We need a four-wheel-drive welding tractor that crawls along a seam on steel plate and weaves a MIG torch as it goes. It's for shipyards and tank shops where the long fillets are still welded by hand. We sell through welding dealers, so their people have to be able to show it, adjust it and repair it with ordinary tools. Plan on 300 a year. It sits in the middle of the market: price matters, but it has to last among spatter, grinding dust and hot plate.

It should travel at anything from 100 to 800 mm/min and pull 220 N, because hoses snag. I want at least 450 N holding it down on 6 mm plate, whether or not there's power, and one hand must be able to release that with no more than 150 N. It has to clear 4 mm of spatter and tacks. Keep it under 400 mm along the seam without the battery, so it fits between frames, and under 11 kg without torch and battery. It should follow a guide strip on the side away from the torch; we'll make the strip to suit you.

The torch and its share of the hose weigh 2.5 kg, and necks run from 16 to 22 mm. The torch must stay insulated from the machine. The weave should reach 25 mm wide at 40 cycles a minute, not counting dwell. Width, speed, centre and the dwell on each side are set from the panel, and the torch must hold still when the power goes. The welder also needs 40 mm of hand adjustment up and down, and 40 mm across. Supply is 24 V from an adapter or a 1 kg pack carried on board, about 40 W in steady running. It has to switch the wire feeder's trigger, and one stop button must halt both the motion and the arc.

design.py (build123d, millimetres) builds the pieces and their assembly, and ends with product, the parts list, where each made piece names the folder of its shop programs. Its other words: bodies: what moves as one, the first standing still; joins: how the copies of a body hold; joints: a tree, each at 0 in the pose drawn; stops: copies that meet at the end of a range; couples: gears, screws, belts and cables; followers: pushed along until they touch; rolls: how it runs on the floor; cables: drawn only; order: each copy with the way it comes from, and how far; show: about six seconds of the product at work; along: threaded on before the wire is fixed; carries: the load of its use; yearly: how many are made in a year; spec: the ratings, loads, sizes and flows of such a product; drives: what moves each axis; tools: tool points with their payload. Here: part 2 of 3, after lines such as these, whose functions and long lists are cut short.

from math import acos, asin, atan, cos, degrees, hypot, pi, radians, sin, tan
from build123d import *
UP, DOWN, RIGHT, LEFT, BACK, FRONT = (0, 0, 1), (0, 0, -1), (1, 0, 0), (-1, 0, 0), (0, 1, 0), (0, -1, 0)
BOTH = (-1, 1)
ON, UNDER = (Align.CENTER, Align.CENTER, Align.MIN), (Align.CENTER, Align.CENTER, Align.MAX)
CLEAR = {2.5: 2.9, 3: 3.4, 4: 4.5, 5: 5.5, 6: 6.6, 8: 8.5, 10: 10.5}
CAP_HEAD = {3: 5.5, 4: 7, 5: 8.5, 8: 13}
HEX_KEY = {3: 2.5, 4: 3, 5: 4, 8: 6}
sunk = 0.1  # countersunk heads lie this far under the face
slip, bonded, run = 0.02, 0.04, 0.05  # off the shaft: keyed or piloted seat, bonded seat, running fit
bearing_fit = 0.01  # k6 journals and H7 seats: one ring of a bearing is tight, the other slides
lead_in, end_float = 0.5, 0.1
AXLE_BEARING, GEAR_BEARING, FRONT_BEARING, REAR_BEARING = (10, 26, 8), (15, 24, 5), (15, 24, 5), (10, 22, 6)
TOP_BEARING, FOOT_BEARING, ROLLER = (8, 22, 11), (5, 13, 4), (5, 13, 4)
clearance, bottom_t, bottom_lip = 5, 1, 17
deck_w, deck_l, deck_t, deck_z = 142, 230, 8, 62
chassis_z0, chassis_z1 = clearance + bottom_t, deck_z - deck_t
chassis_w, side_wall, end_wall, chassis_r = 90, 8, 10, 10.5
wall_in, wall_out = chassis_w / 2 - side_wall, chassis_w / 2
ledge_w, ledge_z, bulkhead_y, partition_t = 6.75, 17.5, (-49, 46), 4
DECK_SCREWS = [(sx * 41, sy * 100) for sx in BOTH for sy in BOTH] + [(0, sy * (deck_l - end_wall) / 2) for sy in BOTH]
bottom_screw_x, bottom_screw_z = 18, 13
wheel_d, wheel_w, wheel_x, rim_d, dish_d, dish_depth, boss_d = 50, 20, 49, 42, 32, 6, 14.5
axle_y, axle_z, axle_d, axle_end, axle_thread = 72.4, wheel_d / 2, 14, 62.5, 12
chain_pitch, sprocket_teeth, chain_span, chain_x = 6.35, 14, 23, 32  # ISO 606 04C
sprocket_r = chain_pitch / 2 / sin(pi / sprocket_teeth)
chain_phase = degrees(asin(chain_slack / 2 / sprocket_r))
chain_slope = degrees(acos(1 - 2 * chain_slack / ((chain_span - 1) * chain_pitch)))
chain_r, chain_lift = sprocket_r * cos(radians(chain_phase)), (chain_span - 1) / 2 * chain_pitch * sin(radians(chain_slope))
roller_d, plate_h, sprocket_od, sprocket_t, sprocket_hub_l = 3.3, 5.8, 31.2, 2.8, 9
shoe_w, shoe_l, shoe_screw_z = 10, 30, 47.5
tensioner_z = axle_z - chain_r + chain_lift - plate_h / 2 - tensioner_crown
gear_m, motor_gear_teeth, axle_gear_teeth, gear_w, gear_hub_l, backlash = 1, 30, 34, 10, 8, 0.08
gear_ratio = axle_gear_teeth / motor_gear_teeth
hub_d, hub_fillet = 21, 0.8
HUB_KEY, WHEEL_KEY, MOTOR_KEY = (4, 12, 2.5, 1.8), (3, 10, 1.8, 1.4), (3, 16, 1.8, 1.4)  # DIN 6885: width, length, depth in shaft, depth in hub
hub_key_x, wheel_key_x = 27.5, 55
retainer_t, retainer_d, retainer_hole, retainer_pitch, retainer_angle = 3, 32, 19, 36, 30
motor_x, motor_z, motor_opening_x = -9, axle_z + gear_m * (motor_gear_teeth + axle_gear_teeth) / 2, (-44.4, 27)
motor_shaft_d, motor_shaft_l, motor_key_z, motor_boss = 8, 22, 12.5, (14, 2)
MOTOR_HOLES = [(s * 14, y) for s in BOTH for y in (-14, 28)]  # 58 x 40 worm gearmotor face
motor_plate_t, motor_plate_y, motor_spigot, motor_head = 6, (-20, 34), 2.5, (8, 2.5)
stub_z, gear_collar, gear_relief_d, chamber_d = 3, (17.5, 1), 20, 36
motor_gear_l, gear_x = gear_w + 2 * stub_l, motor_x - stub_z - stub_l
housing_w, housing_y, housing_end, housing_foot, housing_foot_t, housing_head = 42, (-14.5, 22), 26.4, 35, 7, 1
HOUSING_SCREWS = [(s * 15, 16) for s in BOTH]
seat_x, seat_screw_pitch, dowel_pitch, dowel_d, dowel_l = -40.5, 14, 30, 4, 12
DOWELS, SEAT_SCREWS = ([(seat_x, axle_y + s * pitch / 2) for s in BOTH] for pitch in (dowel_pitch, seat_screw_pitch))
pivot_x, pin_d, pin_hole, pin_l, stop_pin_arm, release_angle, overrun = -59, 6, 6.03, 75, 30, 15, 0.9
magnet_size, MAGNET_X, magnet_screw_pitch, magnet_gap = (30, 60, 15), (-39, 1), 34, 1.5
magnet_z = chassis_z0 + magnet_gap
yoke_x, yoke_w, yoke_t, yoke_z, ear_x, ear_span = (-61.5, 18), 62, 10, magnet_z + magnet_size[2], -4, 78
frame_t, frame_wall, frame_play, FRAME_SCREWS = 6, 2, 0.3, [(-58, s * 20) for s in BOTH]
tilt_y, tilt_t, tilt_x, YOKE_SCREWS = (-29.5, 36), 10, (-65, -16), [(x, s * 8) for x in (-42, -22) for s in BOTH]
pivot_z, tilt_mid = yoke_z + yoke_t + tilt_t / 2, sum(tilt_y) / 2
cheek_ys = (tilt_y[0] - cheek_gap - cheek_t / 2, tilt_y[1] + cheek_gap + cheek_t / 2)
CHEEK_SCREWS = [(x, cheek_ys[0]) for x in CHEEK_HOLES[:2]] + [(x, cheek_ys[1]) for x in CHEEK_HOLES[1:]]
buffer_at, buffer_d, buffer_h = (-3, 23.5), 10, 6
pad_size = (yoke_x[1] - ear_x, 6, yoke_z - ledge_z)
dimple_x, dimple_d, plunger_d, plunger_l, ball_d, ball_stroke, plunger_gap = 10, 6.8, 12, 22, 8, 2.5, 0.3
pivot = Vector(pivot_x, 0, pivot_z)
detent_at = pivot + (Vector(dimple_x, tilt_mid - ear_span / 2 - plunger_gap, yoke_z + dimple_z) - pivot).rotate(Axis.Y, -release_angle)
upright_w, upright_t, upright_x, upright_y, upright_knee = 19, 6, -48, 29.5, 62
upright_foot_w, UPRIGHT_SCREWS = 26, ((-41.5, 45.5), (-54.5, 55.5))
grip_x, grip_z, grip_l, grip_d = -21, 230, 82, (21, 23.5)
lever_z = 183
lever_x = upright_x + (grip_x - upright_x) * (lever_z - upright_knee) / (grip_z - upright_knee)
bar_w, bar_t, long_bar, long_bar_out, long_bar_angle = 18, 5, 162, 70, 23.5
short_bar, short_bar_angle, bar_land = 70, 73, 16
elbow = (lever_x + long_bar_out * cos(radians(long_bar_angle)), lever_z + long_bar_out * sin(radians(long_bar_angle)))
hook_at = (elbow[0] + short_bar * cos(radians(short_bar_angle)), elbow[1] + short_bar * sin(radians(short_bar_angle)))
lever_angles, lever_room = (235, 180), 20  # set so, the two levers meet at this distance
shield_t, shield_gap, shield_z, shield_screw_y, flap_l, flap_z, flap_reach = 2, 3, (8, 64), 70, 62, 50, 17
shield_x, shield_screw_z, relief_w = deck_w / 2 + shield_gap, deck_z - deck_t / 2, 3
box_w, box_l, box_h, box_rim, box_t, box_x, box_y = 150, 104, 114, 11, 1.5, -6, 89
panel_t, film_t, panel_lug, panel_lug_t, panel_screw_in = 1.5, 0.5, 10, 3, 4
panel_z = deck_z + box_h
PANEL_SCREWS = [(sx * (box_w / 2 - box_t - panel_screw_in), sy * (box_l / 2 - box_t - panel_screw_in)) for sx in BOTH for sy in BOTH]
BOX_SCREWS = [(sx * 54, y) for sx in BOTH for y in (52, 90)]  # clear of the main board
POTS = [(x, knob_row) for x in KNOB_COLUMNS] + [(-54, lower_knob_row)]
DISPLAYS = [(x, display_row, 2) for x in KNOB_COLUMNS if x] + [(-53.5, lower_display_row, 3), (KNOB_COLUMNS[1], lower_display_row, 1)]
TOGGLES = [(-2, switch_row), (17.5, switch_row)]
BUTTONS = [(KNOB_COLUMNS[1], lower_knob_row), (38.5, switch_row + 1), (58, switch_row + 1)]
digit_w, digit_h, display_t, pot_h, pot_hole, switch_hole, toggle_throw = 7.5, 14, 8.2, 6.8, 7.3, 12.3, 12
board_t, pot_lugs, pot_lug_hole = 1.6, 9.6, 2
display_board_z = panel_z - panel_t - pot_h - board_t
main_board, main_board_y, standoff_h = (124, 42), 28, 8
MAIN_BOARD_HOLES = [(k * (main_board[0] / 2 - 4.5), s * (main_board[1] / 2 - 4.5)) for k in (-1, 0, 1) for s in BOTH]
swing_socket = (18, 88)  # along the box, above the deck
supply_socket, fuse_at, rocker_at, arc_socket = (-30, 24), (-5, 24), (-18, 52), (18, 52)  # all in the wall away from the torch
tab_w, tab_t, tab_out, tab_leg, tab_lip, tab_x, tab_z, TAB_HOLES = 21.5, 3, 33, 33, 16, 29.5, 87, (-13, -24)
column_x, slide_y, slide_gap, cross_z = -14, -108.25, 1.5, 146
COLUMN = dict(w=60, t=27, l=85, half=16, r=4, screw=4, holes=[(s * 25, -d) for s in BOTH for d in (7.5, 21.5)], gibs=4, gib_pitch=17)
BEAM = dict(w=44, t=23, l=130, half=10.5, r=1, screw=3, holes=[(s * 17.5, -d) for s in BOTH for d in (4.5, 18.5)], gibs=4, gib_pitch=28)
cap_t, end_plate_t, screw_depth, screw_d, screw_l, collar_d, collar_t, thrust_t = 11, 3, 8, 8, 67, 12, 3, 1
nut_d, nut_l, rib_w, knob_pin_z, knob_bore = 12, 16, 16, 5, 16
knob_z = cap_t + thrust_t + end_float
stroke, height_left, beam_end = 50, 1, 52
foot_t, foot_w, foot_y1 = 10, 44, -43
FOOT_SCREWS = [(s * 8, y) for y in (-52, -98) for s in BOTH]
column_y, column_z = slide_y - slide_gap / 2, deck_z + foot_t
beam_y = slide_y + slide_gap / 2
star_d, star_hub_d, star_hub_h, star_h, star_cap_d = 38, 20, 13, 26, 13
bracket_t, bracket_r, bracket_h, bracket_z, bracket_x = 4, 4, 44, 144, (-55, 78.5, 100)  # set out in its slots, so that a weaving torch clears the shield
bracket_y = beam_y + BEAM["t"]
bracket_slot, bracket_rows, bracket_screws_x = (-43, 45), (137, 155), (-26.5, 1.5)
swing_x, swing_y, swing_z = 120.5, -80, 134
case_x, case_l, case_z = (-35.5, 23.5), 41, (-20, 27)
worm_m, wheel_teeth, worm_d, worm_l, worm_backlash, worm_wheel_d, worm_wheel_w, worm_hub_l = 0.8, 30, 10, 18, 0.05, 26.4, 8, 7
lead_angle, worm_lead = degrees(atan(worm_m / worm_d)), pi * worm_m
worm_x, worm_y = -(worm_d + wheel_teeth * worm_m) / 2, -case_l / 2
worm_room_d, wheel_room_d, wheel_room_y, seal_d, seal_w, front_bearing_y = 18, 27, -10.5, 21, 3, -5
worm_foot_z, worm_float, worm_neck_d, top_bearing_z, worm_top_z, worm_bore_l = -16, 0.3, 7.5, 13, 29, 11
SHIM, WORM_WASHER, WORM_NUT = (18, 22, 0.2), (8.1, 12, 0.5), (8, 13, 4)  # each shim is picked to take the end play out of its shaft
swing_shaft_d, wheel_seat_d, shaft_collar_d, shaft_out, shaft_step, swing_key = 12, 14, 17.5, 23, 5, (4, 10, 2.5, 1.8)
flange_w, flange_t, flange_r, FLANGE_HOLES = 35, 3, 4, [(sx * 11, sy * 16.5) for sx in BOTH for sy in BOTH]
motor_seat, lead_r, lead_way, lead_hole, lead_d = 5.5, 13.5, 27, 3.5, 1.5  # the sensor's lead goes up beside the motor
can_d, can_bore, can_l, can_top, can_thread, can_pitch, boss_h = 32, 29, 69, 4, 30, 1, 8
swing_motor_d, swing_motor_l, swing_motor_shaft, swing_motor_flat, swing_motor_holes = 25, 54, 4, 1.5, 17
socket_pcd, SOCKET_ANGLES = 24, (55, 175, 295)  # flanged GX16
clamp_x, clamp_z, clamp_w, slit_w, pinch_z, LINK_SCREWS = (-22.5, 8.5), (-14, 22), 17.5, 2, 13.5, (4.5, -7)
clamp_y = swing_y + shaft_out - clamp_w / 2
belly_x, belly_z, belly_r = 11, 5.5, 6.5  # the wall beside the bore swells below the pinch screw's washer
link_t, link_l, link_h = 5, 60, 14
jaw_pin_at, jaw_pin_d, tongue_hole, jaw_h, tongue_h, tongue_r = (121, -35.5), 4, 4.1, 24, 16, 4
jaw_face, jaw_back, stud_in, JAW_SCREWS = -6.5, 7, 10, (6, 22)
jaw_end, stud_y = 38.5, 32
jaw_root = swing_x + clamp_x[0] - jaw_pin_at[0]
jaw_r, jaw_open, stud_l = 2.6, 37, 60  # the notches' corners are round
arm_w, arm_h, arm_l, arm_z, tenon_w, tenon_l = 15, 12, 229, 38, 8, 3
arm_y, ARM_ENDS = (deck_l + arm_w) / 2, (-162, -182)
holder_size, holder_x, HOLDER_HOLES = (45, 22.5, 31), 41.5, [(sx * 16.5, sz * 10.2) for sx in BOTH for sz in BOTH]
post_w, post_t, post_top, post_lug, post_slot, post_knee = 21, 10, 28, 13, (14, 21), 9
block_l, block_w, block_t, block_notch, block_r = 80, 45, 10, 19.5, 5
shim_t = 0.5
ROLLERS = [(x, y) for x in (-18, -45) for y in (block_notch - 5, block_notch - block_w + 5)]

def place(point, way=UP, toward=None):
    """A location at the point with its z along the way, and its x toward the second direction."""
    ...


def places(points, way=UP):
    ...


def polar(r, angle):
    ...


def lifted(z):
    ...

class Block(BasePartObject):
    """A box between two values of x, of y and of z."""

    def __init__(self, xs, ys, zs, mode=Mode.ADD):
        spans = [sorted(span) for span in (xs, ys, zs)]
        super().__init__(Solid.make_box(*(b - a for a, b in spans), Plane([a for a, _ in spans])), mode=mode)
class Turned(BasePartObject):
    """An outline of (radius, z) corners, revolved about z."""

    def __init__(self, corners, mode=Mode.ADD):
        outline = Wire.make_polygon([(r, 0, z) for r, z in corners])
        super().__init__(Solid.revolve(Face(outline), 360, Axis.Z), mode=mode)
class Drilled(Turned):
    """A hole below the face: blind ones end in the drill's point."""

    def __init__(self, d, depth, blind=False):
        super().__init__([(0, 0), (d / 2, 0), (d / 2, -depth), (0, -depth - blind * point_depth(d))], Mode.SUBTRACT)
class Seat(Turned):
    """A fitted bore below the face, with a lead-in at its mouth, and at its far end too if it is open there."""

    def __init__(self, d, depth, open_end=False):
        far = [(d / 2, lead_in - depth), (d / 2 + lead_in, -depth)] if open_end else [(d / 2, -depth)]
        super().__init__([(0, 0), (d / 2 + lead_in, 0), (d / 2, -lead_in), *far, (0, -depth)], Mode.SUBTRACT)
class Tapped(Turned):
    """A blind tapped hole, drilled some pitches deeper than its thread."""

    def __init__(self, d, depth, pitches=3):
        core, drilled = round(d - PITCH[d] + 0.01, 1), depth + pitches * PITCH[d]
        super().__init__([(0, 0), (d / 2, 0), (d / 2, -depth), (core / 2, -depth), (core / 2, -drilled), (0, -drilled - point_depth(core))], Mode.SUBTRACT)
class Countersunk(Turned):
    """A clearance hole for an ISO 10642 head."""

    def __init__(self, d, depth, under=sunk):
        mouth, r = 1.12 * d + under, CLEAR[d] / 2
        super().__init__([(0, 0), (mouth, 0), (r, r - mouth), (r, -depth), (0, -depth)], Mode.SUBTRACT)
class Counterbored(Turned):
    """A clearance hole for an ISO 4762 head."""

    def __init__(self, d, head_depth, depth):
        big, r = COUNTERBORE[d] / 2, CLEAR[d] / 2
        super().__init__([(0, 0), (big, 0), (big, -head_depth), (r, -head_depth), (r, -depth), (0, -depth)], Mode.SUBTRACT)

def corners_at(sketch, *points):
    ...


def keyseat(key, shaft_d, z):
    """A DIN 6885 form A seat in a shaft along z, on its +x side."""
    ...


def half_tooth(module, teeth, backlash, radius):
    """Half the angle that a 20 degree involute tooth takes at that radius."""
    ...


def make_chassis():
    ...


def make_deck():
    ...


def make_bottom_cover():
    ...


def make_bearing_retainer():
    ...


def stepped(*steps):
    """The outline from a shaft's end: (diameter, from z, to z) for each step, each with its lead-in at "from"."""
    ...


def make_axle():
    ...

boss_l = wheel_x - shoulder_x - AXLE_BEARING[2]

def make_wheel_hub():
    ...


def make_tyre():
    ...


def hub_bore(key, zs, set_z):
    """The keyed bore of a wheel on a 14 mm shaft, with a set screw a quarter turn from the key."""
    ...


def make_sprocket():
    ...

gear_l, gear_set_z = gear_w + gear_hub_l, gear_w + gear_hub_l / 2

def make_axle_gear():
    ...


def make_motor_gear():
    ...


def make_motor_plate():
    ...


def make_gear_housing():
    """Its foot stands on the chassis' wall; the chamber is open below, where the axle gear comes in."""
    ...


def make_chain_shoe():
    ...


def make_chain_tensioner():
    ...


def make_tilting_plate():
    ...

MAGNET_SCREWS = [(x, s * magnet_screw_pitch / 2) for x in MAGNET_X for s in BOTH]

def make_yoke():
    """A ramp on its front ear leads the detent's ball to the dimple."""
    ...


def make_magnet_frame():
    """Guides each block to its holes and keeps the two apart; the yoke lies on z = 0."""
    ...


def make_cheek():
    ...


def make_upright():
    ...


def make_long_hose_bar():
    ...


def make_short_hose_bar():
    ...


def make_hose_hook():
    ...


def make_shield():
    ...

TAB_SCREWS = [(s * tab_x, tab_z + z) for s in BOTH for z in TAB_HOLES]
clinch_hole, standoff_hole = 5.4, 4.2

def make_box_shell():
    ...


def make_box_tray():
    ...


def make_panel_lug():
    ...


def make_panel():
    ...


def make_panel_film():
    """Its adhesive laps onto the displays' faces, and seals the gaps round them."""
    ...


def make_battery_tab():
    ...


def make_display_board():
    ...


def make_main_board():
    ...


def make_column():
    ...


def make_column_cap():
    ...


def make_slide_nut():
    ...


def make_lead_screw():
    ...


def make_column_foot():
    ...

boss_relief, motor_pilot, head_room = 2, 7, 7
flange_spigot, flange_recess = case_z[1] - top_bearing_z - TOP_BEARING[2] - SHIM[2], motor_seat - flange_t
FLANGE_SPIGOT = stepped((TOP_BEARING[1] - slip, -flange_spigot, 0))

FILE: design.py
def make_motor_flange():
    """Its spigot clamps the top bearing's outer ring; it lifts off with the motor, whose shaft slides out of the worm."""
    with BuildPart() as flange:
        with BuildSketch():
            RectangleRounded(flange_w, case_l, flange_r)
        extrude(amount=flange_t)
        Turned([(0, -flange_spigot), *FLANGE_SPIGOT, (0, 0)])
        root = can_thread / 2 - 0.75
        with Locations((0, 0, flange_t)):
            Turned([(0, 0), (root, 0), (root, boss_relief), (can_thread / 2, boss_relief), (can_thread / 2, boss_h - 0.7), (can_thread / 2 - 0.7, boss_h), (0, boss_h)])
            with Locations(*FLANGE_HOLES):
                Drilled(CLEAR[4], flange_t)
        with Locations((0, 0, flange_t + boss_h)):
            Drilled(swing_motor_d + 0.4, flange_t + boss_h - motor_seat)
            with Locations(polar(lead_r, lead_way)):
                Drilled(lead_hole, flange_t + boss_h)
        with Locations(place((0, 0, flange_recess), DOWN)):
            Drilled(motor_pilot, flange_t)
            with GridLocations(0, swing_motor_holes, 1, 2):
                Countersunk(3, flange_t)
        with Locations(place((0, 0, -flange_spigot), DOWN)):
            Drilled(SHIM[0], flange_spigot + flange_recess)
            with GridLocations(0, swing_motor_holes, 1, 2):
                Drilled(head_room, flange_spigot + flange_recess)
    return flange.part


def make_motor_can():
    with BuildPart() as can:
        Cylinder(can_d / 2, can_l, align=ON)
        chamfer(can.edges().sort_by(Axis.Z)[-1], lead_in)
        with Locations(place((0, 0, 0), DOWN)):
            Drilled(can_bore, can_l - can_top)
            Drilled(can_thread, boss_h + boss_relief + 1)
            Drilled(16, can_l)
        with Locations(*[(*polar(socket_pcd / 2, a), can_l) for a in SOCKET_ANGLES]):
            Drilled(2.5, can_top)
    return can.part


def make_shaft_clamp():
    with BuildPart() as clamp:
        Block(clamp_x, (-clamp_w / 2, clamp_w / 2), clamp_z)
        with BuildSketch(Plane.XZ):
            with Locations((belly_x, belly_z)):
                Rectangle(belly_x - clamp_x[1], belly_z - clamp_z[0], align=Align.MAX)
            with Locations((clamp_x[1] + belly_r, belly_z)):
                Circle(belly_r, mode=Mode.SUBTRACT)
        extrude(amount=clamp_w / 2, both=True)
        with Locations(place((0, clamp_w / 2, 0), BACK)):
            Seat(swing_shaft_d, clamp_w, True)
        Block((-slit_w / 2, slit_w / 2), (-clamp_w, clamp_w), (0, clamp_z[1]), Mode.SUBTRACT)
        with Locations(place((clamp_x[1], 0, pinch_z), RIGHT)):
            Drilled(CLEAR[8], clamp_x[1])
            Drilled(8, clamp_x[1] - clamp_x[0])
        with Locations(*places([(clamp_x[0], 0, z) for z in LINK_SCREWS], LEFT)):
            Tapped(5, 9.5)
    return clamp.part


LINK_JAW_HOLES = [(jaw_pin_at[1] + y - clamp_y, 0) for y in JAW_SCREWS]


def make_torch_link():
    half = clamp_w / 2
    with BuildPart() as link:
        with BuildSketch() as plan:
            Polygon((-half, clamp_z[0]), (half, clamp_z[0]), (22, -link_h / 2), (link_l, -link_h / 2), (link_l, link_h / 2), (26, link_h / 2), (half, 16), (half, clamp_z[1]), (-half, clamp_z[1]), align=None)
            fillet(plan.vertices(), 3)
            with Locations(*[(0, z) for z in LINK_SCREWS]):
                Circle(CLEAR[5] / 2, mode=Mode.SUBTRACT)
            with Locations(*LINK_JAW_HOLES):
                Circle(CLEAR[4] / 2, mode=Mode.SUBTRACT)
        extrude(amount=link_t)
    return link.part


# Pin and stud sit in the laminate of the fixed jaw, which so insulates the torch and the aluminium swinging jaw from the carriage

neck_y = 15.5
FIXED_NOTCH = [(jaw_face - depth, neck_y + side) for depth, side in ((0, -9.3), (5.3, -3.5), (5.3, 3.5), (0, 9.3))]
SWING_NOTCH = [(jaw_face, 25.5), (0.5, 24), (4.3, 14.5), (2.5, 6.5), (-2.5, 3.2), (-tongue_r, 0)]
fork_end, stud_slot_y = 6.5, stud_y - 5


def make_fixed_jaw():
    with BuildPart() as jaw:
        with BuildSketch() as plan:
            Polygon((jaw_root, -tongue_r), (jaw_face, -tongue_r), *FIXED_NOTCH, (jaw_face, jaw_end), (jaw_root, jaw_end), align=None)
            fillet(corners_at(plan, *FIXED_NOTCH[1:3]), jaw_r)
        extrude(amount=jaw_h / 2, both=True)
        with BuildSketch() as tongue:
            Circle(tongue_r)
            Rectangle(-jaw_face + 1, 2 * tongue_r, align=(Align.MAX, Align.CENTER))
            with Locations((jaw_face, tongue_r)):
                Polygon((-1, 0), (4.5, 0), (0, FIXED_NOTCH[0][1] - tongue_r), align=None)
        extrude(amount=tongue_h / 2, both=True)
        Hole(tongue_hole / 2)
        with Locations(place((jaw_face, stud_y, 0), RIGHT)):
            Tapped(8, stud_in + 0.5, 1.6)  # blind, so that laminate stands between the stud and the link
        with Locations(*places([(jaw_root, y, 0) for y in JAW_SCREWS], LEFT)):
            Tapped(4, 7.5)
    return jaw.part


def make_swinging_jaw():
    heel, hump = [(s * tongue_r, -tongue_r) for s in BOTH], [(10.3, 9), (10.3, 13.5)]
    with BuildPart() as jaw:
        with BuildSketch() as plan:
            Polygon(*heel, *hump, (jaw_back, 20), (jaw_back, jaw_end), (-2.9, jaw_end), *SWING_NOTCH, align=None)
            fillet(corners_at(plan, *SWING_NOTCH[1:4], (jaw_back, 20)), jaw_r)
            fillet(corners_at(plan, *heel, *hump, (jaw_back, jaw_end)), 2)
        extrude(amount=jaw_h / 2, both=True)
        with BuildSketch(Plane.YZ):
            with Locations((fork_end, 0)):
                RectangleRounded(20, tongue_h + 0.3, jaw_r, align=(Align.MAX, Align.CENTER))
            with Locations((stud_slot_y, 0)):
                RectangleRounded(20, CLEAR[8] + 0.1, jaw_r, align=(Align.MIN, Align.CENTER))
        extrude(amount=12, both=True, mode=Mode.SUBTRACT)
        Hole(jaw_pin_d / 2)
    return jaw.part


# Guides, measured from the shoulder of the arm


def make_guide_arm():
    with BuildPart() as arm:
        Block((0, arm_l), (-arm_w / 2, arm_w / 2), (-arm_h / 2, arm_h / 2))
        Block((0.3 - tenon_l, 0), (0.05 - tenon_w / 2, tenon_w / 2 - 0.05), (-arm_h / 2, arm_h / 2))
        with Locations(place((0.3 - tenon_l, 0, 0), LEFT)):
            Tapped(5, 12)
    return arm.part


def make_arm_holder():
    length, depth, height = holder_size
    with BuildPart() as holder:
        Block((-length / 2, length / 2), (0, -depth), (-height / 2, height / 2))
        Block((-length, length), (0, -arm_w - 0.2), (-arm_h / 2 - 0.1, arm_h / 2 + 0.1), Mode.SUBTRACT)
        with Locations(*places([(x, -depth, z) for x, z in HOLDER_HOLES], FRONT)):
            Counterbored(4, 4.2, depth)
        with Locations(place((0, -depth, 0), FRONT)):
            Drilled(5, depth)
    return holder.part


def make_front_post():
    inner, outer = -arm_w / 2, -arm_w / 2 - post_t
    with BuildPart() as post:
        with BuildSketch(Plane.YZ) as side:
            Polygon((outer, post_knee), (inner - 2, -arm_h / 2), (-inner, -arm_h / 2), (-inner, arm_h / 2), (inner, arm_h / 2), (inner, post_top), (outer, post_top), align=None)
            fillet(corners_at(side, (inner, arm_h / 2)), 3.2)
        extrude(amount=-post_w)
        Block((-post_w, -post_lug), (inner, -inner), (-arm_h, post_top), Mode.SUBTRACT)
        Block((-tenon_l, 0), (-tenon_w / 2, tenon_w / 2), (-arm_h, post_top), Mode.SUBTRACT)
        with Locations(place((0, 0, 0), RIGHT)):
            Drilled(CLEAR[5], post_lug)
        with BuildSketch(Plane.XZ.offset(-inner)):
            with Locations((-post_w / 2, sum(post_slot) / 2)):
                SlotCenterToCenter(post_slot[1] - post_slot[0], CLEAR[5], rotation=90)
        extrude(amount=post_t, mode=Mode.SUBTRACT)
    return post.part


def make_rear_post():
    return mirror(make_front_post(), Plane.XZ)


def make_guide_block():
    """Measured from the corner of its notch; the rear one is the same piece turned over."""
    with BuildPart() as block:
        with BuildSketch() as plan:
            with Locations((post_w + 1, block_notch)):
                Rectangle(block_l, block_w, align=Align.MAX)
            Rectangle(block_l, block_w, align=Align.MIN, mode=Mode.SUBTRACT)
            fillet(plan.vertices().group_by(Axis.X)[0], block_r)
            chamfer(corners_at(plan, (0, block_notch), (post_w + 1, block_notch - block_w)), block_r)
            with Locations((1.1, 1.1)):
                Circle(1.7, mode=Mode.SUBTRACT)  # relief for the post's edge
        extrude(amount=block_t / 2, both=True)
        with Locations(*ROLLERS):
            Hole(5.2 / 2)
        with Locations(place((post_w / 2, 0, 0), BACK)):
            Tapped(5, 11)
    return block.part


# Standard parts


def key_socket(af, top, depth):
    with Locations((0, 0, top)):
        add(Solid.extrude(Face(Wire.make_polygon([polar(af / 2 / cos(pi / 6), 60 * k) for k in range(6)])), (0, 0, -depth)), mode=Mode.SUBTRACT)


def cross_recess(d, top):
    for angle in (0, 90):
        with Locations(Location((0, 0, top), angle)):
            add(Solid.extrude(Face(Wire.make_polygon([(x * d, -0.1 * d, z * d) for x, z in ((-0.5, 0), (-0.15, -0.5), (0.15, -0.5), (0.5, 0))])), (0, 0.2 * d, 0)), mode=Mode.SUBTRACT)


def shank(d, length):
    tip = min(0.12 * d, 0.6)
    return [(0, -length), (d / 2 - tip, -length), (d / 2, tip - length)]


def make_cap_screw(d, length):
    r = CAP_HEAD[d] / 2
    with BuildPart() as screw:
        Turned([*shank(d, length), (d / 2, 0), (r, 0), (r, 0.9 * d), (r - 0.09 * d, d), (0, d)])
        key_socket(HEX_KEY[d], d, 0.55 * d)
    return screw.part


def make_button_screw(d, length):
    r, h = 0.95 * d, 0.55 * d
    with BuildPart() as screw:
        Turned([*shank(d, length), (d / 2, 0), (r, 0), (r, 0.15 * h), (0.9 * r, 0.4 * h), (0.4 * r, h), (0, h)])
        key_socket(0.6 * d, h, 0.6 * h)
    return screw.part


def make_pan_screw(d, length):
    r, h = 2.8, 2.4
    with BuildPart() as screw:
        Turned([*shank(d, length), (d / 2, 0), (r, 0), (r, 0.45 * h), (0.57 * r, h), (0, h)])
        cross_recess(d, h)
    return screw.part


def make_flat_screw(d, length, crossed=False):
    with BuildPart() as screw:
        Turned([*shank(d, length), (d / 2, -0.62 * d), (1.12 * d, 0), (0, 0)])
        cross_recess(d, 0) if crossed else key_socket(0.62 * d, 0, 0.45 * d)
    return screw.part


def make_set_screw(d, length):
    with BuildPart() as screw:
        Turned([*shank(d, length), (d / 2, 0), (0, 0)])
        key_socket(d / 2, 0, d / 2)
    return screw.part


def make_ring(bore, outside, height):
    with BuildPart() as ring:
        Turned([(bore / 2, 0), (outside / 2, 0), (outside / 2, height), (bore / 2, height)])
    return ring.part


def make_spring_washer():
    """DIN 127, pressed flat."""
    with BuildPart() as washer:
        add(make_ring(5.1, 9.2, 1.2))
        Block((0, 5), (-0.3, 0.3), (0, 1.2), Mode.SUBTRACT)
    return washer.part


def hexagon(af, height):
    with BuildPart() as body:
        with BuildSketch():
            RegularPolygon(af / 2, 6, major_radius=False)
        extrude(amount=height)
        edge = 0.06 * af
        Turned([(0, 0), (af / 2, 0), (af / 2 + 1.5 * edge, edge), (af / 2 + 1.5 * edge, height - edge), (af / 2, height), (0, height)], Mode.INTERSECT)
    return body.part


def make_nut(d, af, height):
    with BuildPart() as nut:
        add(hexagon(af, height))
        Hole(d / 2)
    return nut.part


def make_dome_nut():
    with BuildPart() as nut:
        Cylinder(7.6, 20, align=ON)
        fillet(nut.edges().sort_by(Axis.Z)[-1], 7.3)
        add(hexagon(16, 8))
        Cylinder(5, 12, align=ON, mode=Mode.SUBTRACT)
    return nut.part


def make_pin(d, length):
    with BuildPart() as pin:
        Cylinder(d / 2, length, align=ON)
        chamfer(pin.edges().filter_by(GeomType.CIRCLE), d / 10)
    return pin.part


def make_spring_pin(d, length):
    """ISO 8752, as it sits in its hole."""
    with BuildPart() as pin:
        add(make_pin(d + 0.04, length))
        Hole(0.3 * d)
        Block((0, d), (-0.05 * d, 0.05 * d), (0, length), Mode.SUBTRACT)
    return pin.part


def make_stud():
    with BuildPart() as stud:
        Turned([*shank(8, stud_l), (4, 0), (0, 0)])
    return stud.part


def make_key(key):
    with BuildPart() as bar:
        with BuildSketch():
            SlotOverall(key[1], key[0])
        extrude(amount=key[0])
    return bar.part


def bearing_rings(bearing):
    bore, outside, width = bearing
    parting = bore + 0.32 * (outside - bore)
    return make_ring(bore, parting, width), make_ring(parting + 0.3, outside, width)


def make_shaft_seal():
    """Drawn as moulded: its lip and its rim are pressed in."""
    lip, back, rim = FRONT_BEARING[0] / 2 - 0.35, FRONT_BEARING[0] / 2 + 0.3, seal_d / 2 + 0.05
    with BuildPart() as seal:
        Turned([(lip, 0), (rim, 0), (rim, seal_w), (back, seal_w), (back, seal_w / 2), (lip, 0.5)])
    return seal.part


def make_clinch_nut():
    with BuildPart() as nut:
        Turned([(2, -0.9), (clinch_hole / 2, -0.9), (clinch_hole / 2, 0), (3.95, 0), (3.95, 2), (2, 2)])
    return nut.part


def make_wing_screw():
    with BuildPart() as screw:
        Turned([*shank(5, 10), (2.5, 0), (4.5, 0), (3.3, 4.5), (0, 4.5)])
        with BuildSketch(Plane.XZ):
            for s in BOTH:
                SlotCenterPoint((s * 5.3, 5.5), (s * 7.8, 8.7), 4.6)
        extrude(amount=1, both=True)
    return screw.part


def make_star_knob():
    with BuildPart() as knob:
        with BuildSketch(lifted(star_hub_h)) as star:
            Circle(star_d / 2)
            with PolarLocations(star_d / 2 + 7, 5, start_angle=36):
                Circle(11, mode=Mode.SUBTRACT)
            fillet(star.vertices(), 4)
        extrude(amount=star_h - star_hub_h)
        Turned([(0, 0), (star_d / 2 - 3, star_hub_h), (star_d / 2 + 1, star_hub_h + 2), (star_d / 2 + 1, star_h - 4), (star_cap_d / 2 + 4, star_h), (0, star_h)], Mode.INTERSECT)
        Cylinder(star_hub_d / 2, star_hub_h, align=ON)
        Cylinder(screw_d / 2, knob_bore, align=ON, mode=Mode.SUBTRACT)
        with Locations((0, 0, star_h)):
            Drilled(star_cap_d, 2)
        with Locations(place((star_hub_d / 2, 0, knob_pin_z), RIGHT)):
            Drilled(3, star_hub_d)
    return knob.part


def make_disc(d, height):
    with BuildPart() as disc:
        Cylinder(d / 2, height, align=ON)
    return disc.part


def make_knurled_nut():
    with BuildPart() as nut:
        with BuildSketch(lifted(6)):
            Polygon(*[polar(18 - 0.6 * (k % 2), 3 * k) for k in range(120)], align=None)
        extrude(amount=8)
        Turned([(0, 6), (16, 6), (18.5, 8), (18.5, 12), (16, 14), (0, 14)], Mode.INTERSECT)
        Cylinder(9.5, 6, align=ON)
        Hole(4)
    return nut.part


def make_clamp_lever(stud):
    with BuildPart() as lever:
        Turned([*shank(6, stud), (3, 0), (5, 0), (5, 6.5), (6.8, 6.5), (6.8, 16), (7.3, 17), (7.3, 22), (6, 24.5), (3, 24.5), (3, 25.5), (0, 25.5)])
        with BuildSketch(Plane.XZ) as arm:
            Polygon((3, 15), (30, 26), (32.5, 26), (42, 30), (42, 36.5), (37, 36), (3, 23.5), align=None)
            fillet(corners_at(arm, (42, 30), (42, 36.5)), 2)
        extrude(amount=3.5, both=True)
        key_socket(2.5, 25.5, 2)
    return lever.part


def make_handle_grip():
    with BuildPart() as grip:
        with BuildSketch(Plane.XZ):
            with BuildLine():
                Polyline((grip_d[1] / 2, grip_l - 1), (grip_d[1] / 2 - 1, grip_l), (5.1, grip_l), (5.1, 0), (grip_d[0] / 2, 0))
                ThreePointArc((grip_d[0] / 2, 0), (grip_d[1] / 2, grip_l / 2), (grip_d[1] / 2, grip_l - 1))
            make_face()
        revolve(axis=Axis.Z)
    return grip.part


def make_handle_spindle():
    with BuildPart() as spindle:
        Turned([*shank(10, 16), (5, grip_l), (9.5, grip_l), (9.5, grip_l + 2), (6, grip_l + 2), (6, grip_l + 8), (5.4, grip_l + 8.6), (0, grip_l + 8.6)])
        key_socket(6, grip_l + 8.6, 5)
    return spindle.part

def make_magnet():
    with BuildPart() as magnet:
        Box(*magnet_size, align=ON)
        with Locations(*places([(0, s * magnet_screw_pitch / 2, 0) for s in BOTH], DOWN)):
            Countersunk(4, magnet_size[2])
    return magnet.part


def make_plunger():
    """Its nose is at z = 0; the spring is left out."""
    r, seat = ball_d / 2 + 0.05, ball_stroke - ball_d / 2
    lip = (r ** 2 - seat ** 2) ** 0.5
    with BuildPart() as plunger:
        Turned([(0, -ball_d), (r, -ball_d), (r, -1), (lip, 0), (5, 0), (plunger_d / 2, -1), (plunger_d / 2, -plunger_l), (0, -plunger_l)])
        key_socket(6, 4 - plunger_l, 4)
    return plunger.part


def make_ball(d):
    with BuildPart() as ball:
        Sphere(d / 2)
    return ball.part


def make_pad():
    with BuildPart() as pad:
        Box(*pad_size, align=ON)
    return pad.part


def make_chain():
    """The upper run is straight; the lower one rises over the tensioner."""
    half = [Vector((k + 0.5) * chain_pitch, chain_r) for k in range(chain_span // 2)]
    half += [Vector(axle_y, 0) + polar(sprocket_r, 90 - chain_phase - k * 360 / sprocket_teeth) for k in range(sprocket_teeth // 2 + 1)]
    half += [half[-1] + polar(k * chain_pitch, 180 - chain_slope) for k in range(1, chain_span // 2 + 1)]
    pins = half + [Vector(-p.X, p.Y) for p in half[::-1]]
    with BuildPart() as chain:
        for outer, (near, far) in enumerate(((1.6, 2.35), (2.45, 3.2))):
            with BuildSketch(lifted(near), lifted(-far)):
                for a, b in zip(pins[outer::2], (pins[1:] + pins[:1])[outer::2]):
                    SlotCenterPoint((a + b) / 2, b, plate_h)
            extrude(amount=far - near)
        with Locations(*pins):
            Cylinder(roller_d / 2, 7.4)
    return chain.part


def make_travel_motor():
    """Worm gearmotor: output along +z from its face, motor and encoder along +y."""
    with BuildPart() as motor:
        with BuildSketch():
            with Locations((0, 9)):
                RectangleRounded(40, 58, 4)
        extrude(amount=-35)
        with Locations(place((0, 38, -17.5), BACK)):
            Cylinder(15.5, 45, align=ON)
            Cylinder(13, 53, align=ON)
        Cylinder(motor_boss[0] / 2 - slip, motor_boss[1], align=ON)
        with Locations((0, 0, motor_boss[1])):
            Drilled(motor_shaft_d + 0.1, 20 + motor_boss[1])
        with Locations((0, 0, -14)):
            Cylinder(7.1, 8 + end_float, mode=Mode.SUBTRACT)
        with Locations(*MOTOR_HOLES):
            Drilled(4, 8)
    return motor.part


def make_travel_motor_shaft():
    """The hub of its worm wheel locates it between the gearbox's bushes."""
    with BuildPart() as shaft:
        Turned([(0, motor_shaft_l), *stepped((motor_shaft_d - slip, motor_shaft_l, -20)), (0, -20)])
        with Locations((0, 0, -14)):
            Cylinder(7, 8)
        add(keyseat(MOTOR_KEY, motor_shaft_d, motor_key_z), mode=Mode.SUBTRACT)
    return shaft.part


worm_wheel_set_z = (worm_wheel_w + worm_hub_l) / 2


def make_worm_wheel():
    """Throated, and hobbed to its worm: line contact, about 330 MPa at 3.2 N m and 520 at 8, where its bronze bears 660."""
    r = wheel_teeth * worm_m / 2
    radii, hob = (r - 1.25 * worm_m, r, r + 1.5 * worm_m), Axis((r + worm_d, 0, 0), BACK)  # the generated flanks are drawn as turned ones
    with BuildSketch() as gap:
        with BuildLine():
            flanks = [ThreePointArc(*(polar(at, s * (180 / wheel_teeth - half_tooth(worm_m, wheel_teeth, worm_backlash, at))) for at in radii)) for s in BOTH]
            for end in (0, 1):
                Line(flanks[0] @ end, flanks[1] @ end)
        make_face()
    with BuildPart() as wheel:
        Cylinder(worm_wheel_d / 2, worm_wheel_w)
        Torus(-worm_x, worm_d / 2 - worm_m, mode=Mode.SUBTRACT)
        with PolarLocations(0, wheel_teeth):
            add(Solid.revolve(gap.face().rotate(hob, -45), 90, hob).rotate(Axis.X, -lead_angle), mode=Mode.SUBTRACT)
        Cylinder(hub_d / 2, worm_wheel_w / 2 + worm_hub_l, align=ON)
        hub_bore(swing_key, (-worm_wheel_w / 2, worm_wheel_w / 2 + worm_hub_l), worm_wheel_set_z)
    return wheel.part


worm_tip_d, worm_root_d, worm_thread_z = worm_d + 2 * worm_m, worm_d - 2.5 * worm_m, top_bearing_z + TOP_BEARING[2] - 1
worm_root_w, worm_shoulder_z = worm_lead / 2 - 2.5 * worm_m * tan(radians(20)), worm_foot_z + FOOT_BEARING[2] + worm_float
WORM_LOW = [*stepped((FOOT_BEARING[0] - bearing_fit, worm_foot_z, worm_shoulder_z)), (worm_neck_d / 2, worm_shoulder_z), (worm_neck_d / 2, top_bearing_z - 2), (worm_tip_d / 2, top_bearing_z - 2)]
WORM_HIGH = [*stepped((WORM_NUT[0], worm_top_z, worm_thread_z)), *((d / 2, z) for d, z in ((TOP_BEARING[0] + bearing_fit / 2, worm_thread_z - 0.2), (TOP_BEARING[0] + bearing_fit / 2, top_bearing_z), (worm_tip_d, top_bearing_z)))]


def make_worm():
    """Case-hardened and ground; a bore with a flat takes the motor's shaft."""
    turns = int(worm_l / 2 / worm_lead) + 2
    wide = worm_root_w / 2 + 2.5 * worm_m * tan(radians(20))
    groove = Face(Wire.make_polygon([(worm_root_d / 2, 0, -worm_root_w / 2), (worm_root_d / 2 + 2.5 * worm_m, 0, -wide), (worm_root_d / 2 + 2.5 * worm_m, 0, wide), (worm_root_d / 2, 0, worm_root_w / 2)]))
    one_turn = Solid.sweep(groove, Edge.make_helix(worm_lead, worm_lead, worm_d / 2), is_frenet=True)
    with BuildPart() as worm:
        Cylinder(worm_tip_d / 2, worm_l, rotation=(0, 0, 45))
        chamfer(worm.edges().filter_by(GeomType.CIRCLE), (worm_tip_d - worm_neck_d) / 2)
        for k in range(-turns, turns):
            add(Pos(0, 0, k * worm_lead) * one_turn, mode=Mode.SUBTRACT)
        Turned([(0, worm_foot_z), *WORM_LOW, *WORM_HIGH[::-1], (0, worm_top_z)])
        with BuildSketch(lifted(worm_top_z)):
            Circle(swing_motor_shaft / 2)
            with Locations((0, swing_motor_flat + slip / 2)):
                Rectangle(swing_motor_shaft, 1, align=(Align.CENTER, Align.MIN), mode=Mode.SUBTRACT)
        extrude(amount=-worm_bore_l, mode=Mode.SUBTRACT)
    return worm.part


def make_swing_motor_shaft():
    with BuildPart() as shaft:
        Turned([(0, 14), *stepped((swing_motor_shaft - slip, 14, -10)), (0, -10)])
        Block((-swing_motor_shaft, swing_motor_shaft), (swing_motor_flat, swing_motor_shaft), (3, 14), Mode.SUBTRACT)
    return shaft.part


def make_swing_motor():
    with BuildPart() as motor:
        Turned([(0, -swing_motor_l), (10, -swing_motor_l), (10, 6 - swing_motor_l), (12.2, 6 - swing_motor_l), (12.2, -20), (swing_motor_d / 2, -20), (swing_motor_d / 2, 0), (motor_pilot / 2 - 0.02, 0), (motor_pilot / 2 - 0.02, 2.5), (0, 2.5)])
        with Locations((0, 0, 2.5)):
            Drilled(swing_motor_shaft + 0.1, 12.5)
        with GridLocations(0, swing_motor_holes, 1, 2):
            Drilled(3, 6)
    return motor.part


def make_display(digits):
    with BuildPart() as display:
        Box(digits * digit_w, digit_h, display_t, align=ON)
        with BuildSketch(lifted(display_t)):
            with GridLocations(digit_w, 0, digits, 1):
                with GridLocations(0, 4.3, 1, 3):
                    Rectangle(3.2, 0.8)
                with GridLocations(4.4, 4.3, 2, 2):
                    Rectangle(0.8, 3.4)
                with Locations((2.8, -4.6)):
                    Circle(0.4)
        extrude(amount=-0.6, mode=Mode.SUBTRACT)
    return display.part


def make_potentiometer():
    """The panel's underside is at z = 0, as for the switches."""
    with BuildPart() as pot:
        Box(9.8, 11, pot_h, align=UNDER)
        Cylinder(3.5, 5, align=ON)
        Cylinder(3.05, 5, align=ON, mode=Mode.SUBTRACT)
    return pot.part


def make_panel_knob():
    with BuildPart() as knob:
        with BuildSketch():
            Polygon(*[polar(7.8 - 0.3 * (k % 2), 5 * k) for k in range(72)], align=None)
        extrude(amount=15)
        Cylinder(6.2, 3.5, align=ON, mode=Mode.SUBTRACT)
        Cylinder(3, 12.5, align=ON, mode=Mode.SUBTRACT)
    return knob.part


def make_knob_face():
    with BuildPart() as face:
        Turned([(0, 0), (7.8, 0), (7.8, 0.5), (7.3, 1), (0, 1)])
        Block((4, 8), (-0.3, 0.3), (0.7, 1), Mode.SUBTRACT)
    return face.part


toggle_pivot = 9


def make_toggle():
    with BuildPart() as toggle:
        Box(15, 26, 16, align=UNDER)
        with Locations((0, 0, -16)), GridLocations(0, 9, 1, 3):
            Box(4.8, 0.8, 6, align=UNDER)
        Cylinder(6, 12, align=ON)
        Turned([(0, toggle_pivot - 3.05), (3.05, toggle_pivot - 3.05), (3.05, toggle_pivot + 1), (4.4, 12), (0, 12)], Mode.SUBTRACT)
        Block((-0.9, 0.9), (-6, -5), (0, 12), Mode.SUBTRACT)
    return toggle.part


def make_toggle_lever():
    with BuildPart() as lever:
        Sphere(3)
        Cone(1.8, 2.6, 15, align=ON)
        with Locations((0, 0, 15)):
            Sphere(2.7)
    return lever.part


def make_button():
    """The panel's top is at z = 0."""
    with BuildPart() as button:
        Turned([(0, -20), (5, -20), (5, -9), (6, -9), (6, 0), (8.5, 0), (8.5, 7), (5.6, 7), (5.6, 1), (0, 1)])
        with Locations((0, 0, -20)), GridLocations(5, 0, 2, 1):
            Box(0.6, 2.8, 5, align=UNDER)
    return button.part


def make_button_cap():
    with BuildPart() as cap:
        Cylinder(5.5, 10, align=ON)
        fillet(cap.edges().sort_by(Axis.Z)[-1], 3)
    return cap.part


def make_button_boot():
    with BuildPart() as boot:
        Turned([(8.25, 0), (9.6, 0), (9.6, 7.5), (9.1, 8.5), (9.3, 15), (8.8, 15.5), (7.6, 15.5), (7.2, 14.5), (0, 14.5), (0, 13.5), (8, 13.5), (8, 7), (8.25, 7)])
    return boot.part


cup_l, cup_r, socket_depth, flanged_depth = 4, 3.5, 7, 2


barrel_l, ring_z, plug_l = 15, 10.5, 47


def make_socket(pins, flanged=False):
    """GX16 socket; the wall's outer face is at z = 0."""
    with BuildPart() as socket:
        body, depth, flange_d = (7.9, flanged_depth, 30.5) if flanged else (8, socket_depth, 19)
        Turned([(0, -depth), (body, -depth), (body, 0), (flange_d / 2, 0), (flange_d / 2, 2), (8, 2), (8, barrel_l), (6.5, barrel_l), (6.5, 3), (0, 3)])
        with Locations((0, 0, -depth)):
            with PolarLocations(cup_r, min(pins, 6)):
                Cylinder(0.8, cup_l, align=UNDER)
            if pins == 7:
                Cylinder(0.8, cup_l, align=UNDER)
        if flanged:
            with Locations(*[(*polar(socket_pcd / 2, a), 2) for a in SOCKET_ANGLES]):
                Countersunk(2.5, 2)
    return socket.part


def make_plug():
    """Moulded GX16 plug, measured like its socket."""
    grooves = [corner for z in (24, 26.5, 29) for corner in ((8.5, z), (8, z), (8, z + 1), (8.5, z + 1))]
    ribs = [corner for z, r in ((37.5, 5.8), (40.5, 5.5), (43.5, 5.2)) for corner in ((r, z), (4, z), (4, z + 1.3), (r - 0.2, z + 1.3))]
    with BuildPart() as plug:
        Turned([(0, 4), (6.4, 4), (6.4, barrel_l), (7, barrel_l), (7, 20), (8.5, 20), *grooves, (8.5, 33), (6, 36), *ribs, (4.8, plug_l), (0, plug_l)])
    return plug.part


def make_plug_ring():
    with BuildPart() as ring:
        Turned([(8, ring_z), (8.5, ring_z), (9, ring_z + 1), (9, 16), (8.5, 20), (7, 20), (7, 16), (8, 16)])
    return ring.part


def make_fuse_holder():
    with BuildPart() as holder:
        Turned([(0, -30), (1.5, -30), (1.5, -25), (5, -25), (5, -9), (6, -9), (6, 0), (7.5, 0), (7.5, 2.5), (6, 2.5), (6, 9), (0, 9)])
    return holder.part


def make_rocker():
    with BuildPart() as rocker:
        Box(19, 12.7, 11, align=UNDER)
        Box(21, 15, 2, align=ON)
        with BuildSketch(Plane.XZ):
            Polygon((-8.3, 2), (8.3, 2), (8.3, 5), (-8.3, 3), align=None)
        extrude(amount=5, both=True)
        with Locations((0, 0, -11)), GridLocations(7, 0, 2, 1):
            Box(0.8, 4.8, 6, align=UNDER)
    return rocker.part


# Where the groups stand

box = Pos(box_x, box_y, deck_z)
under_panel, on_panel = Pos(box_x, box_y, panel_z - panel_t), Pos(box_x, box_y, panel_z + film_t)
column = Pos(column_x, column_y, column_z)
beam = place((beam_end, beam_y, cross_z), LEFT, DOWN)
cross = Pos(column_x, slide_y, cross_z)
case = Pos(swing_x, swing_y, swing_z)
swing_axis = case * place((0, 0, 0), BACK)
worm_axis = case * Pos(worm_x, worm_y, 0)
flange = worm_axis * Pos(0, 0, case_z[1])
can_socket = flange * Pos(0, 0, flange_t + can_l)
clamp = Pos(swing_x, clamp_y, swing_z)
jaws = Pos(*jaw_pin_at, swing_z)
swing_shaft = case * place((0, 0, 0), BACK, UP)
swing_motor = flange * Pos(0, 0, motor_seat) * Rot(0, 180, 0)
AXLES = [place((0, s * axle_y, axle_z), RIGHT) * Rot(0, 0, -s * chain_phase) for s in BOTH]
WHEELS = [place((sx * wheel_x, sy * axle_y, axle_z), (sx, 0, 0)) * Rot(0, 0, -sx * sy * chain_phase) for sy in BOTH for sx in BOTH]
RETAINERS = [place((sx * wall_out, sy * axle_y, axle_z), (sx, 0, 0)) * Rot(0, 0, sx * retainer_angle) for sy in BOTH for sx in BOTH]
SPROCKETS = [at * Pos(0, 0, chain_x + sprocket_t / 2) * Rot(180, 0, 0) for at in AXLES]
axle_gear = AXLES[1] * Pos(0, 0, gear_x) * Rot(180, 0, 0)
tensioner_seat = place((wall_out, 0, tensioner_z), RIGHT)
motor_face = place((motor_x, axle_y, motor_z), LEFT, FRONT)
motor_shaft = motor_face * Rot(0, 0, 180 / motor_gear_teeth - chain_phase * gear_ratio)  # a tooth of its gear stands in a gap of the axle's
yoke = Pos(0, tilt_mid, yoke_z)
plunger = place(detent_at, BACK)
worm_wheel = case * place((0, worm_y, 0), FRONT, UP)
SLIDES = [(column, COLUMN), (beam, BEAM)]
SCREWS = [at * Pos(0, -screw_depth, slide["l"]) * Rot(0, 0, angle) for (at, slide), angle in zip(SLIDES, (46, 180))]
KNOBS = [at * Pos(0, 0, knob_z) for at in SCREWS]
ARMS = [Pos(x, s * arm_y, arm_z) for x, s in zip(ARM_ENDS, BOTH)]
HOLDERS = [Location((-s * holder_x, s * deck_l / 2, arm_z), 90 + s * 90) for s in BOTH]
BLOCKS = [at * place((-post_w, s * (arm_w / 2 + post_t), post_slot[1]), (0, 0, -s)) for at, s in zip(ARMS, BOTH)]
ROLLER_SEATS = [Pos((at * Pos(x, y)).position) for at in BLOCKS for x, y in ROLLERS]
POST_SCREWS = [at * place((-post_w / 2, s * arm_w / 2, post_slot[1]), (0, -s, 0)) for at, s in zip(ARMS, BOTH)]
LEVERS = [place((x, upright_y - k * bar_t, z), FRONT) for k, (x, z) in enumerate(((lever_x, lever_z), elbow), 1)]
hook = Pos(hook_at[0], upright_y - bar_t, hook_at[1])
grip = place((grip_x, upright_y, grip_z), FRONT)
POT_SEATS = [under_panel * Pos(x, y) for x, y in POTS]
TOGGLE_SEATS = [under_panel * Pos(x, y) for x, y in TOGGLES]
BUTTON_SEATS = [on_panel * Pos(x, y) for x, y in BUTTONS]
SOCKETS = [box * place((-box_w / 2, *at), LEFT) for at in (swing_socket, supply_socket, arc_socket)]
fuse = box * place((-box_w / 2, *fuse_at), LEFT)
rocker = box * place((-box_w / 2, *rocker_at), LEFT)
SHIELD_SEATS = places([(deck_w / 2, s * shield_screw_y, shield_screw_z) for s in BOTH], RIGHT)
BRACKET_SEATS = places([(x, bracket_y + bracket_t, z) for x in bracket_screws_x for z in bracket_rows], BACK)
LINK_SEATS = [clamp * at for at in places([(clamp_x[0] - link_t, 0, z) for z in LINK_SCREWS], LEFT)]
JAW_SEATS = [jaws * at for at in places([(jaw_root - link_t, y, 0) for y in JAW_SCREWS], LEFT)]
pinch = clamp * place((clamp_x[1], 0, pinch_z), RIGHT)
knurled_nut = jaws * place((jaw_back, stud_y, 0), RIGHT)
up = lambda z: Pos(0, 0, z)
over = Rot(180, 0, 0)
lay_key = lambda key, d, z: Location(Plane((d / 2 - key[2], 0, z), x_dir=UP, z_dir=RIGHT))
set_in = lambda z, reach: place((0, reach, z), BACK)

if __name__ == "__main__":
    axle, hub, tyre, sprocket, retainer, cheek, magnet = make_axle(), make_wheel_hub(), make_tyre(), make_sprocket(), make_bearing_retainer(), make_cheek(), make_magnet()
    lug, tab, lead_screw, slide_nut, star_knob = make_panel_lug(), make_battery_tab(), make_lead_screw(), make_slide_nut(), make_star_knob()
    arm, holder, block = make_guide_arm(), make_arm_holder(), make_guide_block()
    pot, panel_knob, knob_face, button, button_cap = make_potentiometer(), make_panel_knob(), make_knob_face(), make_button(), make_button_cap()
    axle_rings, gear_rings, front_rings, rear_rings, top_rings, foot_rings, roller_rings = map(bearing_rings, (AXLE_BEARING, GEAR_BEARING, FRONT_BEARING, REAR_BEARING, TOP_BEARING, FOOT_BEARING, ROLLER))
    wide_washer, lever_washer, roller_shim = make_ring(5.3, 15, 1.2), make_ring(6.4, 18, 1.6), make_ring(5.1, 7, shim_t)
    copies = lambda shape, spots: [at * shape for at in spots]
    axle_bearings = [at * up(-boss_l - AXLE_BEARING[2]) for at in WHEELS]
    gear_bearings = [motor_face * up(stub_z + z) for z in (0, motor_gear_l - GEAR_BEARING[2])]
    top_bearing = worm_axis * up(top_bearing_z)
    assembly = Compound(children=[
        Pos() * make_chassis(),  # Chassis-1
        up(chassis_z1) * make_deck(),  # Deck-1
        *copies(make_flat_screw(4, 16), [Pos(x, y, deck_z - sunk) for x, y in DECK_SCREWS]),  # Deck screw
        up(clearance) * make_bottom_cover(),  # Bottom cover-1
        *copies(make_button_screw(3, 10), [place((sx * bottom_screw_x, sy * (deck_l / 2 + bottom_t), bottom_screw_z), (0, sy, 0)) for sy in BOTH for sx in BOTH]),  # Bottom screw
        *copies(axle, AXLES),  # Axle
        *copies(axle_rings[0], axle_bearings),  # Axle bearing inner
        *copies(axle_rings[1], axle_bearings),  # Axle bearing outer
        *copies(retainer, RETAINERS),  # Bearing retainer
        *copies(make_flat_screw(3, 10), [at * Pos(s * retainer_pitch / 2, 0, retainer_t - sunk) for at in RETAINERS for s in BOTH]),  # Retainer screw
        *copies(hub, WHEELS),  # Wheel hub
        *copies(tyre, WHEELS),  # Tyre
        *copies(make_key(WHEEL_KEY), [at * lay_key(WHEEL_KEY, AXLE_BEARING[0], wheel_key_x - wheel_x) for at in WHEELS]),  # Wheel key
        *copies(make_ring(4.3, 16, 1.5), [at * up(wheel_w - dish_depth) for at in WHEELS]),  # Wheel washer
        *copies(make_button_screw(4, 12), [at * up(wheel_w - dish_depth + 1.5) for at in WHEELS]),  # Wheel screw
        *copies(sprocket, SPROCKETS),  # Sprocket
        axle_gear * make_axle_gear(),  # Axle gear-1
        *copies(make_key(HUB_KEY), [at * lay_key(HUB_KEY, axle_d, z) for at, z in ((AXLES[0], hub_key_x), (AXLES[1], hub_key_x), (AXLES[1], -hub_key_x))]),  # Hub key
        *copies(make_set_screw(4, 4), [*(at * set_in(sprocket_t + sprocket_hub_l - 3.5, axle_d / 2 + 4) for at in SPROCKETS), axle_gear * set_in(gear_set_z, axle_d / 2 + 4)]),  # Hub set screw
        place((chain_x, 0, axle_z), RIGHT) * make_chain(),  # Chain-1
        place((wall_in - shoe_w, 0, shoe_screw_z), RIGHT) * make_chain_shoe(),  # Chain shoe-1
        place((wall_out, 0, shoe_screw_z), RIGHT) * make_cap_screw(4, 16),  # Shoe screw-1
        tensioner_seat * up(-side_wall - shoe_w) * make_chain_tensioner(),  # Chain tensioner-1
        tensioner_seat * make_ring(5.3, 20, 1.5),  # Tensioner washer-1
        tensioner_seat * up(1.5) * make_button_screw(5, 16),  # Tensioner screw-1
        motor_face * make_travel_motor(),  # Travel motor-1
        motor_shaft * make_travel_motor_shaft(),  # Travel motor shaft-1
        motor_shaft * lay_key(MOTOR_KEY, motor_shaft_d, motor_key_z) * make_key(MOTOR_KEY),  # Motor key-1
        motor_shaft * up(stub_z) * make_motor_gear(),  # Motor gear-1
        *copies(gear_rings[0], gear_bearings),  # Gear bearing inner
        *copies(gear_rings[1], gear_bearings),  # Gear bearing outer
        motor_face * make_motor_plate(),  # Motor plate-1
        *copies(make_button_screw(4, 10), [motor_face * Pos(x, y, motor_plate_t - motor_head[1]) for x, y in MOTOR_HOLES]),  # Motor screw
        motor_face * make_gear_housing(),  # Gear housing-1
        *copies(make_cap_screw(4, 25), [motor_face * Pos(x, y, housing_end - housing_head) for x, y in HOUSING_SCREWS]),  # Housing screw
        *copies(make_pin(dowel_d, dowel_l), [Pos(x, y, chassis_z1 - dowel_l / 2) for x, y in DOWELS]),  # Housing dowel
        *copies(make_cap_screw(4, 16), [Pos(x, y, chassis_z1 + housing_foot_t) for x, y in SEAT_SCREWS]),  # Seat screw
        Pos(pivot) * make_tilting_plate(),  # Tilting plate-1
        yoke * make_yoke(),  # Yoke-1
        *copies(make_flat_screw(4, 16), [yoke * Pos(x, y, yoke_t + tilt_t - sunk) for x, y in YOKE_SCREWS]),  # Yoke screw
        yoke * make_magnet_frame(),  # Magnet frame-1
        *copies(make_button_screw(3, 10), [yoke * place((x, y, -frame_t), DOWN) for x, y in FRAME_SCREWS]),  # Frame screw
        *copies(magnet, [Pos(x, tilt_mid, magnet_z) for x in MAGNET_X]),  # Magnet
        *copies(make_flat_screw(4, 20), places([(x, tilt_mid + y, magnet_z + sunk) for x, y in MAGNET_SCREWS], DOWN)),  # Magnet screw
        *copies(make_pad(), [Pos(ear_x + pad_size[0] / 2, tilt_mid + s * (ear_span - pad_size[1] + 0.5) / 2, ledge_z) for s in BOTH]),  # Stop pad
        plunger * make_plunger(),  # Detent-1
        plunger * up(ball_stroke - ball_d / 2) * make_ball(ball_d),  # Detent ball-1
        place((detent_at.X, 0.5 - deck_l / 2, detent_at.Z), FRONT) * make_set_screw(plunger_d, 10),  # Blanking screw-1
        *copies(make_pin(pin_d, pin_l), places([(pivot_x + x, tilt_mid - pin_l / 2, pivot_z) for x in (0, stop_pin_arm)], BACK)),  # Carrier pin
        *copies(cheek, places([(pivot_x, y, pivot_z) for y in cheek_ys], FRONT)),  # Cheek
        *copies(make_flat_screw(4, 16, True), [Pos(x, y, deck_z - sunk) for x, y in CHEEK_SCREWS]),  # Cheek screw
        Pos(*buffer_at, chassis_z1 - buffer_h) * make_ring(4, buffer_d, buffer_h),  # Buffer-1
        Pos(*buffer_at, deck_z - sunk) * make_flat_screw(4, 12, True),  # Buffer screw-1
        place((pivot_x, upright_y + upright_t / 2, pivot_z), FRONT) * make_upright(),  # Upright-1
        *copies(make_flat_screw(4, 12), places([(x, upright_y + upright_t - sunk, z) for x, z in UPRIGHT_SCREWS], BACK)),  # Upright screw
        grip * make_handle_grip(),  # Handle grip-1
        grip * make_handle_spindle(),  # Handle spindle-1
        grip * up(-upright_t) * over * Rot(0, 0, 15) * make_dome_nut(),  # Dome nut-1
        LEVERS[1] * up(-2 * bar_t) * Rot(0, 0, long_bar_angle) * make_long_hose_bar(),  # Long hose bar-1
        hook * place((0, 0, 0), FRONT) * Rot(0, 0, short_bar_angle) * make_short_hose_bar(),  # Short hose bar-1
        *copies(lever_washer, [*LEVERS, hook * place((0, -bar_t, 0), FRONT)]),  # Bar washer
        *copies(make_clamp_lever(12), [at * up(1.6) * Rot(0, 0, angle) for at, angle in zip(LEVERS, lever_angles)]),  # Clamp lever
        hook * make_hose_hook(),  # Hose hook-1
        hook * place((0, -bar_t - 1.6, 0), FRONT) * make_nut(6, 10, 5.2),  # Hook nut-1
        Pos(shield_x, 0, 0) * make_shield(),  # Shield-1
        *copies(make_ring(5.3, 10, shield_gap), SHIELD_SEATS),  # Shield spacer
        *copies(wide_washer, [at * up(shield_gap + shield_t) for at in SHIELD_SEATS]),  # Shield washer
        *copies(make_button_screw(5, 16), [at * up(shield_gap + shield_t + 1.2) for at in SHIELD_SEATS]),  # Shield screw
        box * make_box_shell(),  # Box shell-1
        box * make_box_tray(),  # Box tray-1
        *copies(lug, [under_panel * Location((x, y, -panel_lug_t), angle) for (x, y), angle in zip(PANEL_SCREWS, (0, 270, 90, 180))]),  # Panel lug
        *copies(make_button_screw(4, 8), [Pos(x, y, deck_z + box_t) for x, y in BOX_SCREWS]),  # Box screw
        *copies(tab, [box * Pos(s * tab_x, box_l / 2, tab_z) for s in BOTH]),  # Battery tab
        *copies(make_clinch_nut(), [box * place((x, box_l / 2 - box_t, z), FRONT) for x, z in TAB_SCREWS]),  # Tab nut
        *copies(make_button_screw(4, 8), [box * place((x, box_l / 2 + tab_t, z), BACK) for x, z in TAB_SCREWS]),  # Tab screw
        *copies(make_ring(3, standoff_hole, standoff_h), [box * Pos(x, main_board_y + y) for x, y in MAIN_BOARD_HOLES]),  # Standoff
        box * Pos(0, main_board_y, standoff_h) * make_main_board(),  # Main board-1
        *copies(make_pan_screw(3, 6), [box * Pos(x, main_board_y + y, standoff_h + board_t) for x, y in MAIN_BOARD_HOLES]),  # Board screw
        SOCKETS[0] * make_socket(7),  # Swing socket-1

        SOCKETS[1] * make_socket(2),  # Supply socket-1
        SOCKETS[2] * make_socket(3),  # Arc socket-1
        *copies(make_nut(16, 19, 3), [at * up(-box_t - 3) for at in SOCKETS]),  # Socket nut
        fuse * make_fuse_holder(),  # Fuse holder-1
        rocker * make_rocker(),  # Power switch-1
        under_panel * make_panel(),  # Panel-1
        on_panel * up(-film_t) * make_panel_film(),  # Panel film-1
        *copies(make_pan_screw(3, 6), [on_panel * Pos(x, y) for x, y in PANEL_SCREWS]),  # Panel screw
        Pos(box_x, box_y, display_board_z) * make_display_board(),  # Display board-1
        *copies(make_display(2), [under_panel * Pos(x, y, -pot_h) for x, y, _ in DISPLAYS[:4]]),  # Weave display
        under_panel * Pos(*DISPLAYS[4][:2], -pot_h) * make_display(3),  # Speed display-1
        under_panel * Pos(*DISPLAYS[5][:2], -pot_h) * make_display(1),  # Mode display-1
        *copies(pot, POT_SEATS),  # Potentiometer
        *copies(make_disc(6, 15), POT_SEATS),  # Potentiometer shaft
        *copies(make_nut(7, 10, 2), [at * up(panel_t + film_t) for at in POT_SEATS]),  # Potentiometer nut
        *copies(panel_knob, [at * up(2.5) for at in POT_SEATS]),  # Panel knob
        *copies(knob_face, [at * up(17.5) * Rot(0, 0, 90) for at in POT_SEATS]),  # Knob face
        *copies(make_toggle(), TOGGLE_SEATS),  # Toggle switch
        *copies(make_toggle_lever(), [at * up(toggle_pivot) * Rot(-s * toggle_throw, 0, 0) for at, s in zip(TOGGLE_SEATS, BOTH)]),  # Toggle lever
        *copies(make_nut(12, 14, 2.5), [*(at * up(panel_t + film_t) for at in TOGGLE_SEATS), *(at * up(-film_t - panel_t - 2.5) for at in BUTTON_SEATS), fuse * up(-box_t - 2.5)]),  # Switch nut
        *copies(button, BUTTON_SEATS[:2]),  # Blue button
        BUTTON_SEATS[2] * button,  # Stop button-1
        *copies(button_cap, [at * up(3) for at in BUTTON_SEATS[:2]]),  # Blue button cap
        BUTTON_SEATS[2] * up(3) * button_cap,  # Stop button cap-1
        *copies(make_button_boot(), BUTTON_SEATS),  # Button boot
        column * up(-foot_t) * make_column_foot(),  # Column foot-1
        *copies(make_cap_screw(5, 16), [Pos(column_x + x, y, column_z) for x, y in FOOT_SCREWS[:2]]),  # Foot screw
        *copies(make_cap_screw(5, 12), [Pos(column_x + x, y, column_z - 5.5) for x, y in FOOT_SCREWS[2:]]),  # Sunk foot screw
        column * make_column(),  # Column-1
        *copies(make_cap_screw(4, 14), [column * place((x, y, 4.3 - foot_t), DOWN) for x, y in COLUMN["holes"]]),  # Column screw
        column * up(COLUMN["l"]) * make_column_cap(),  # Column cap-1
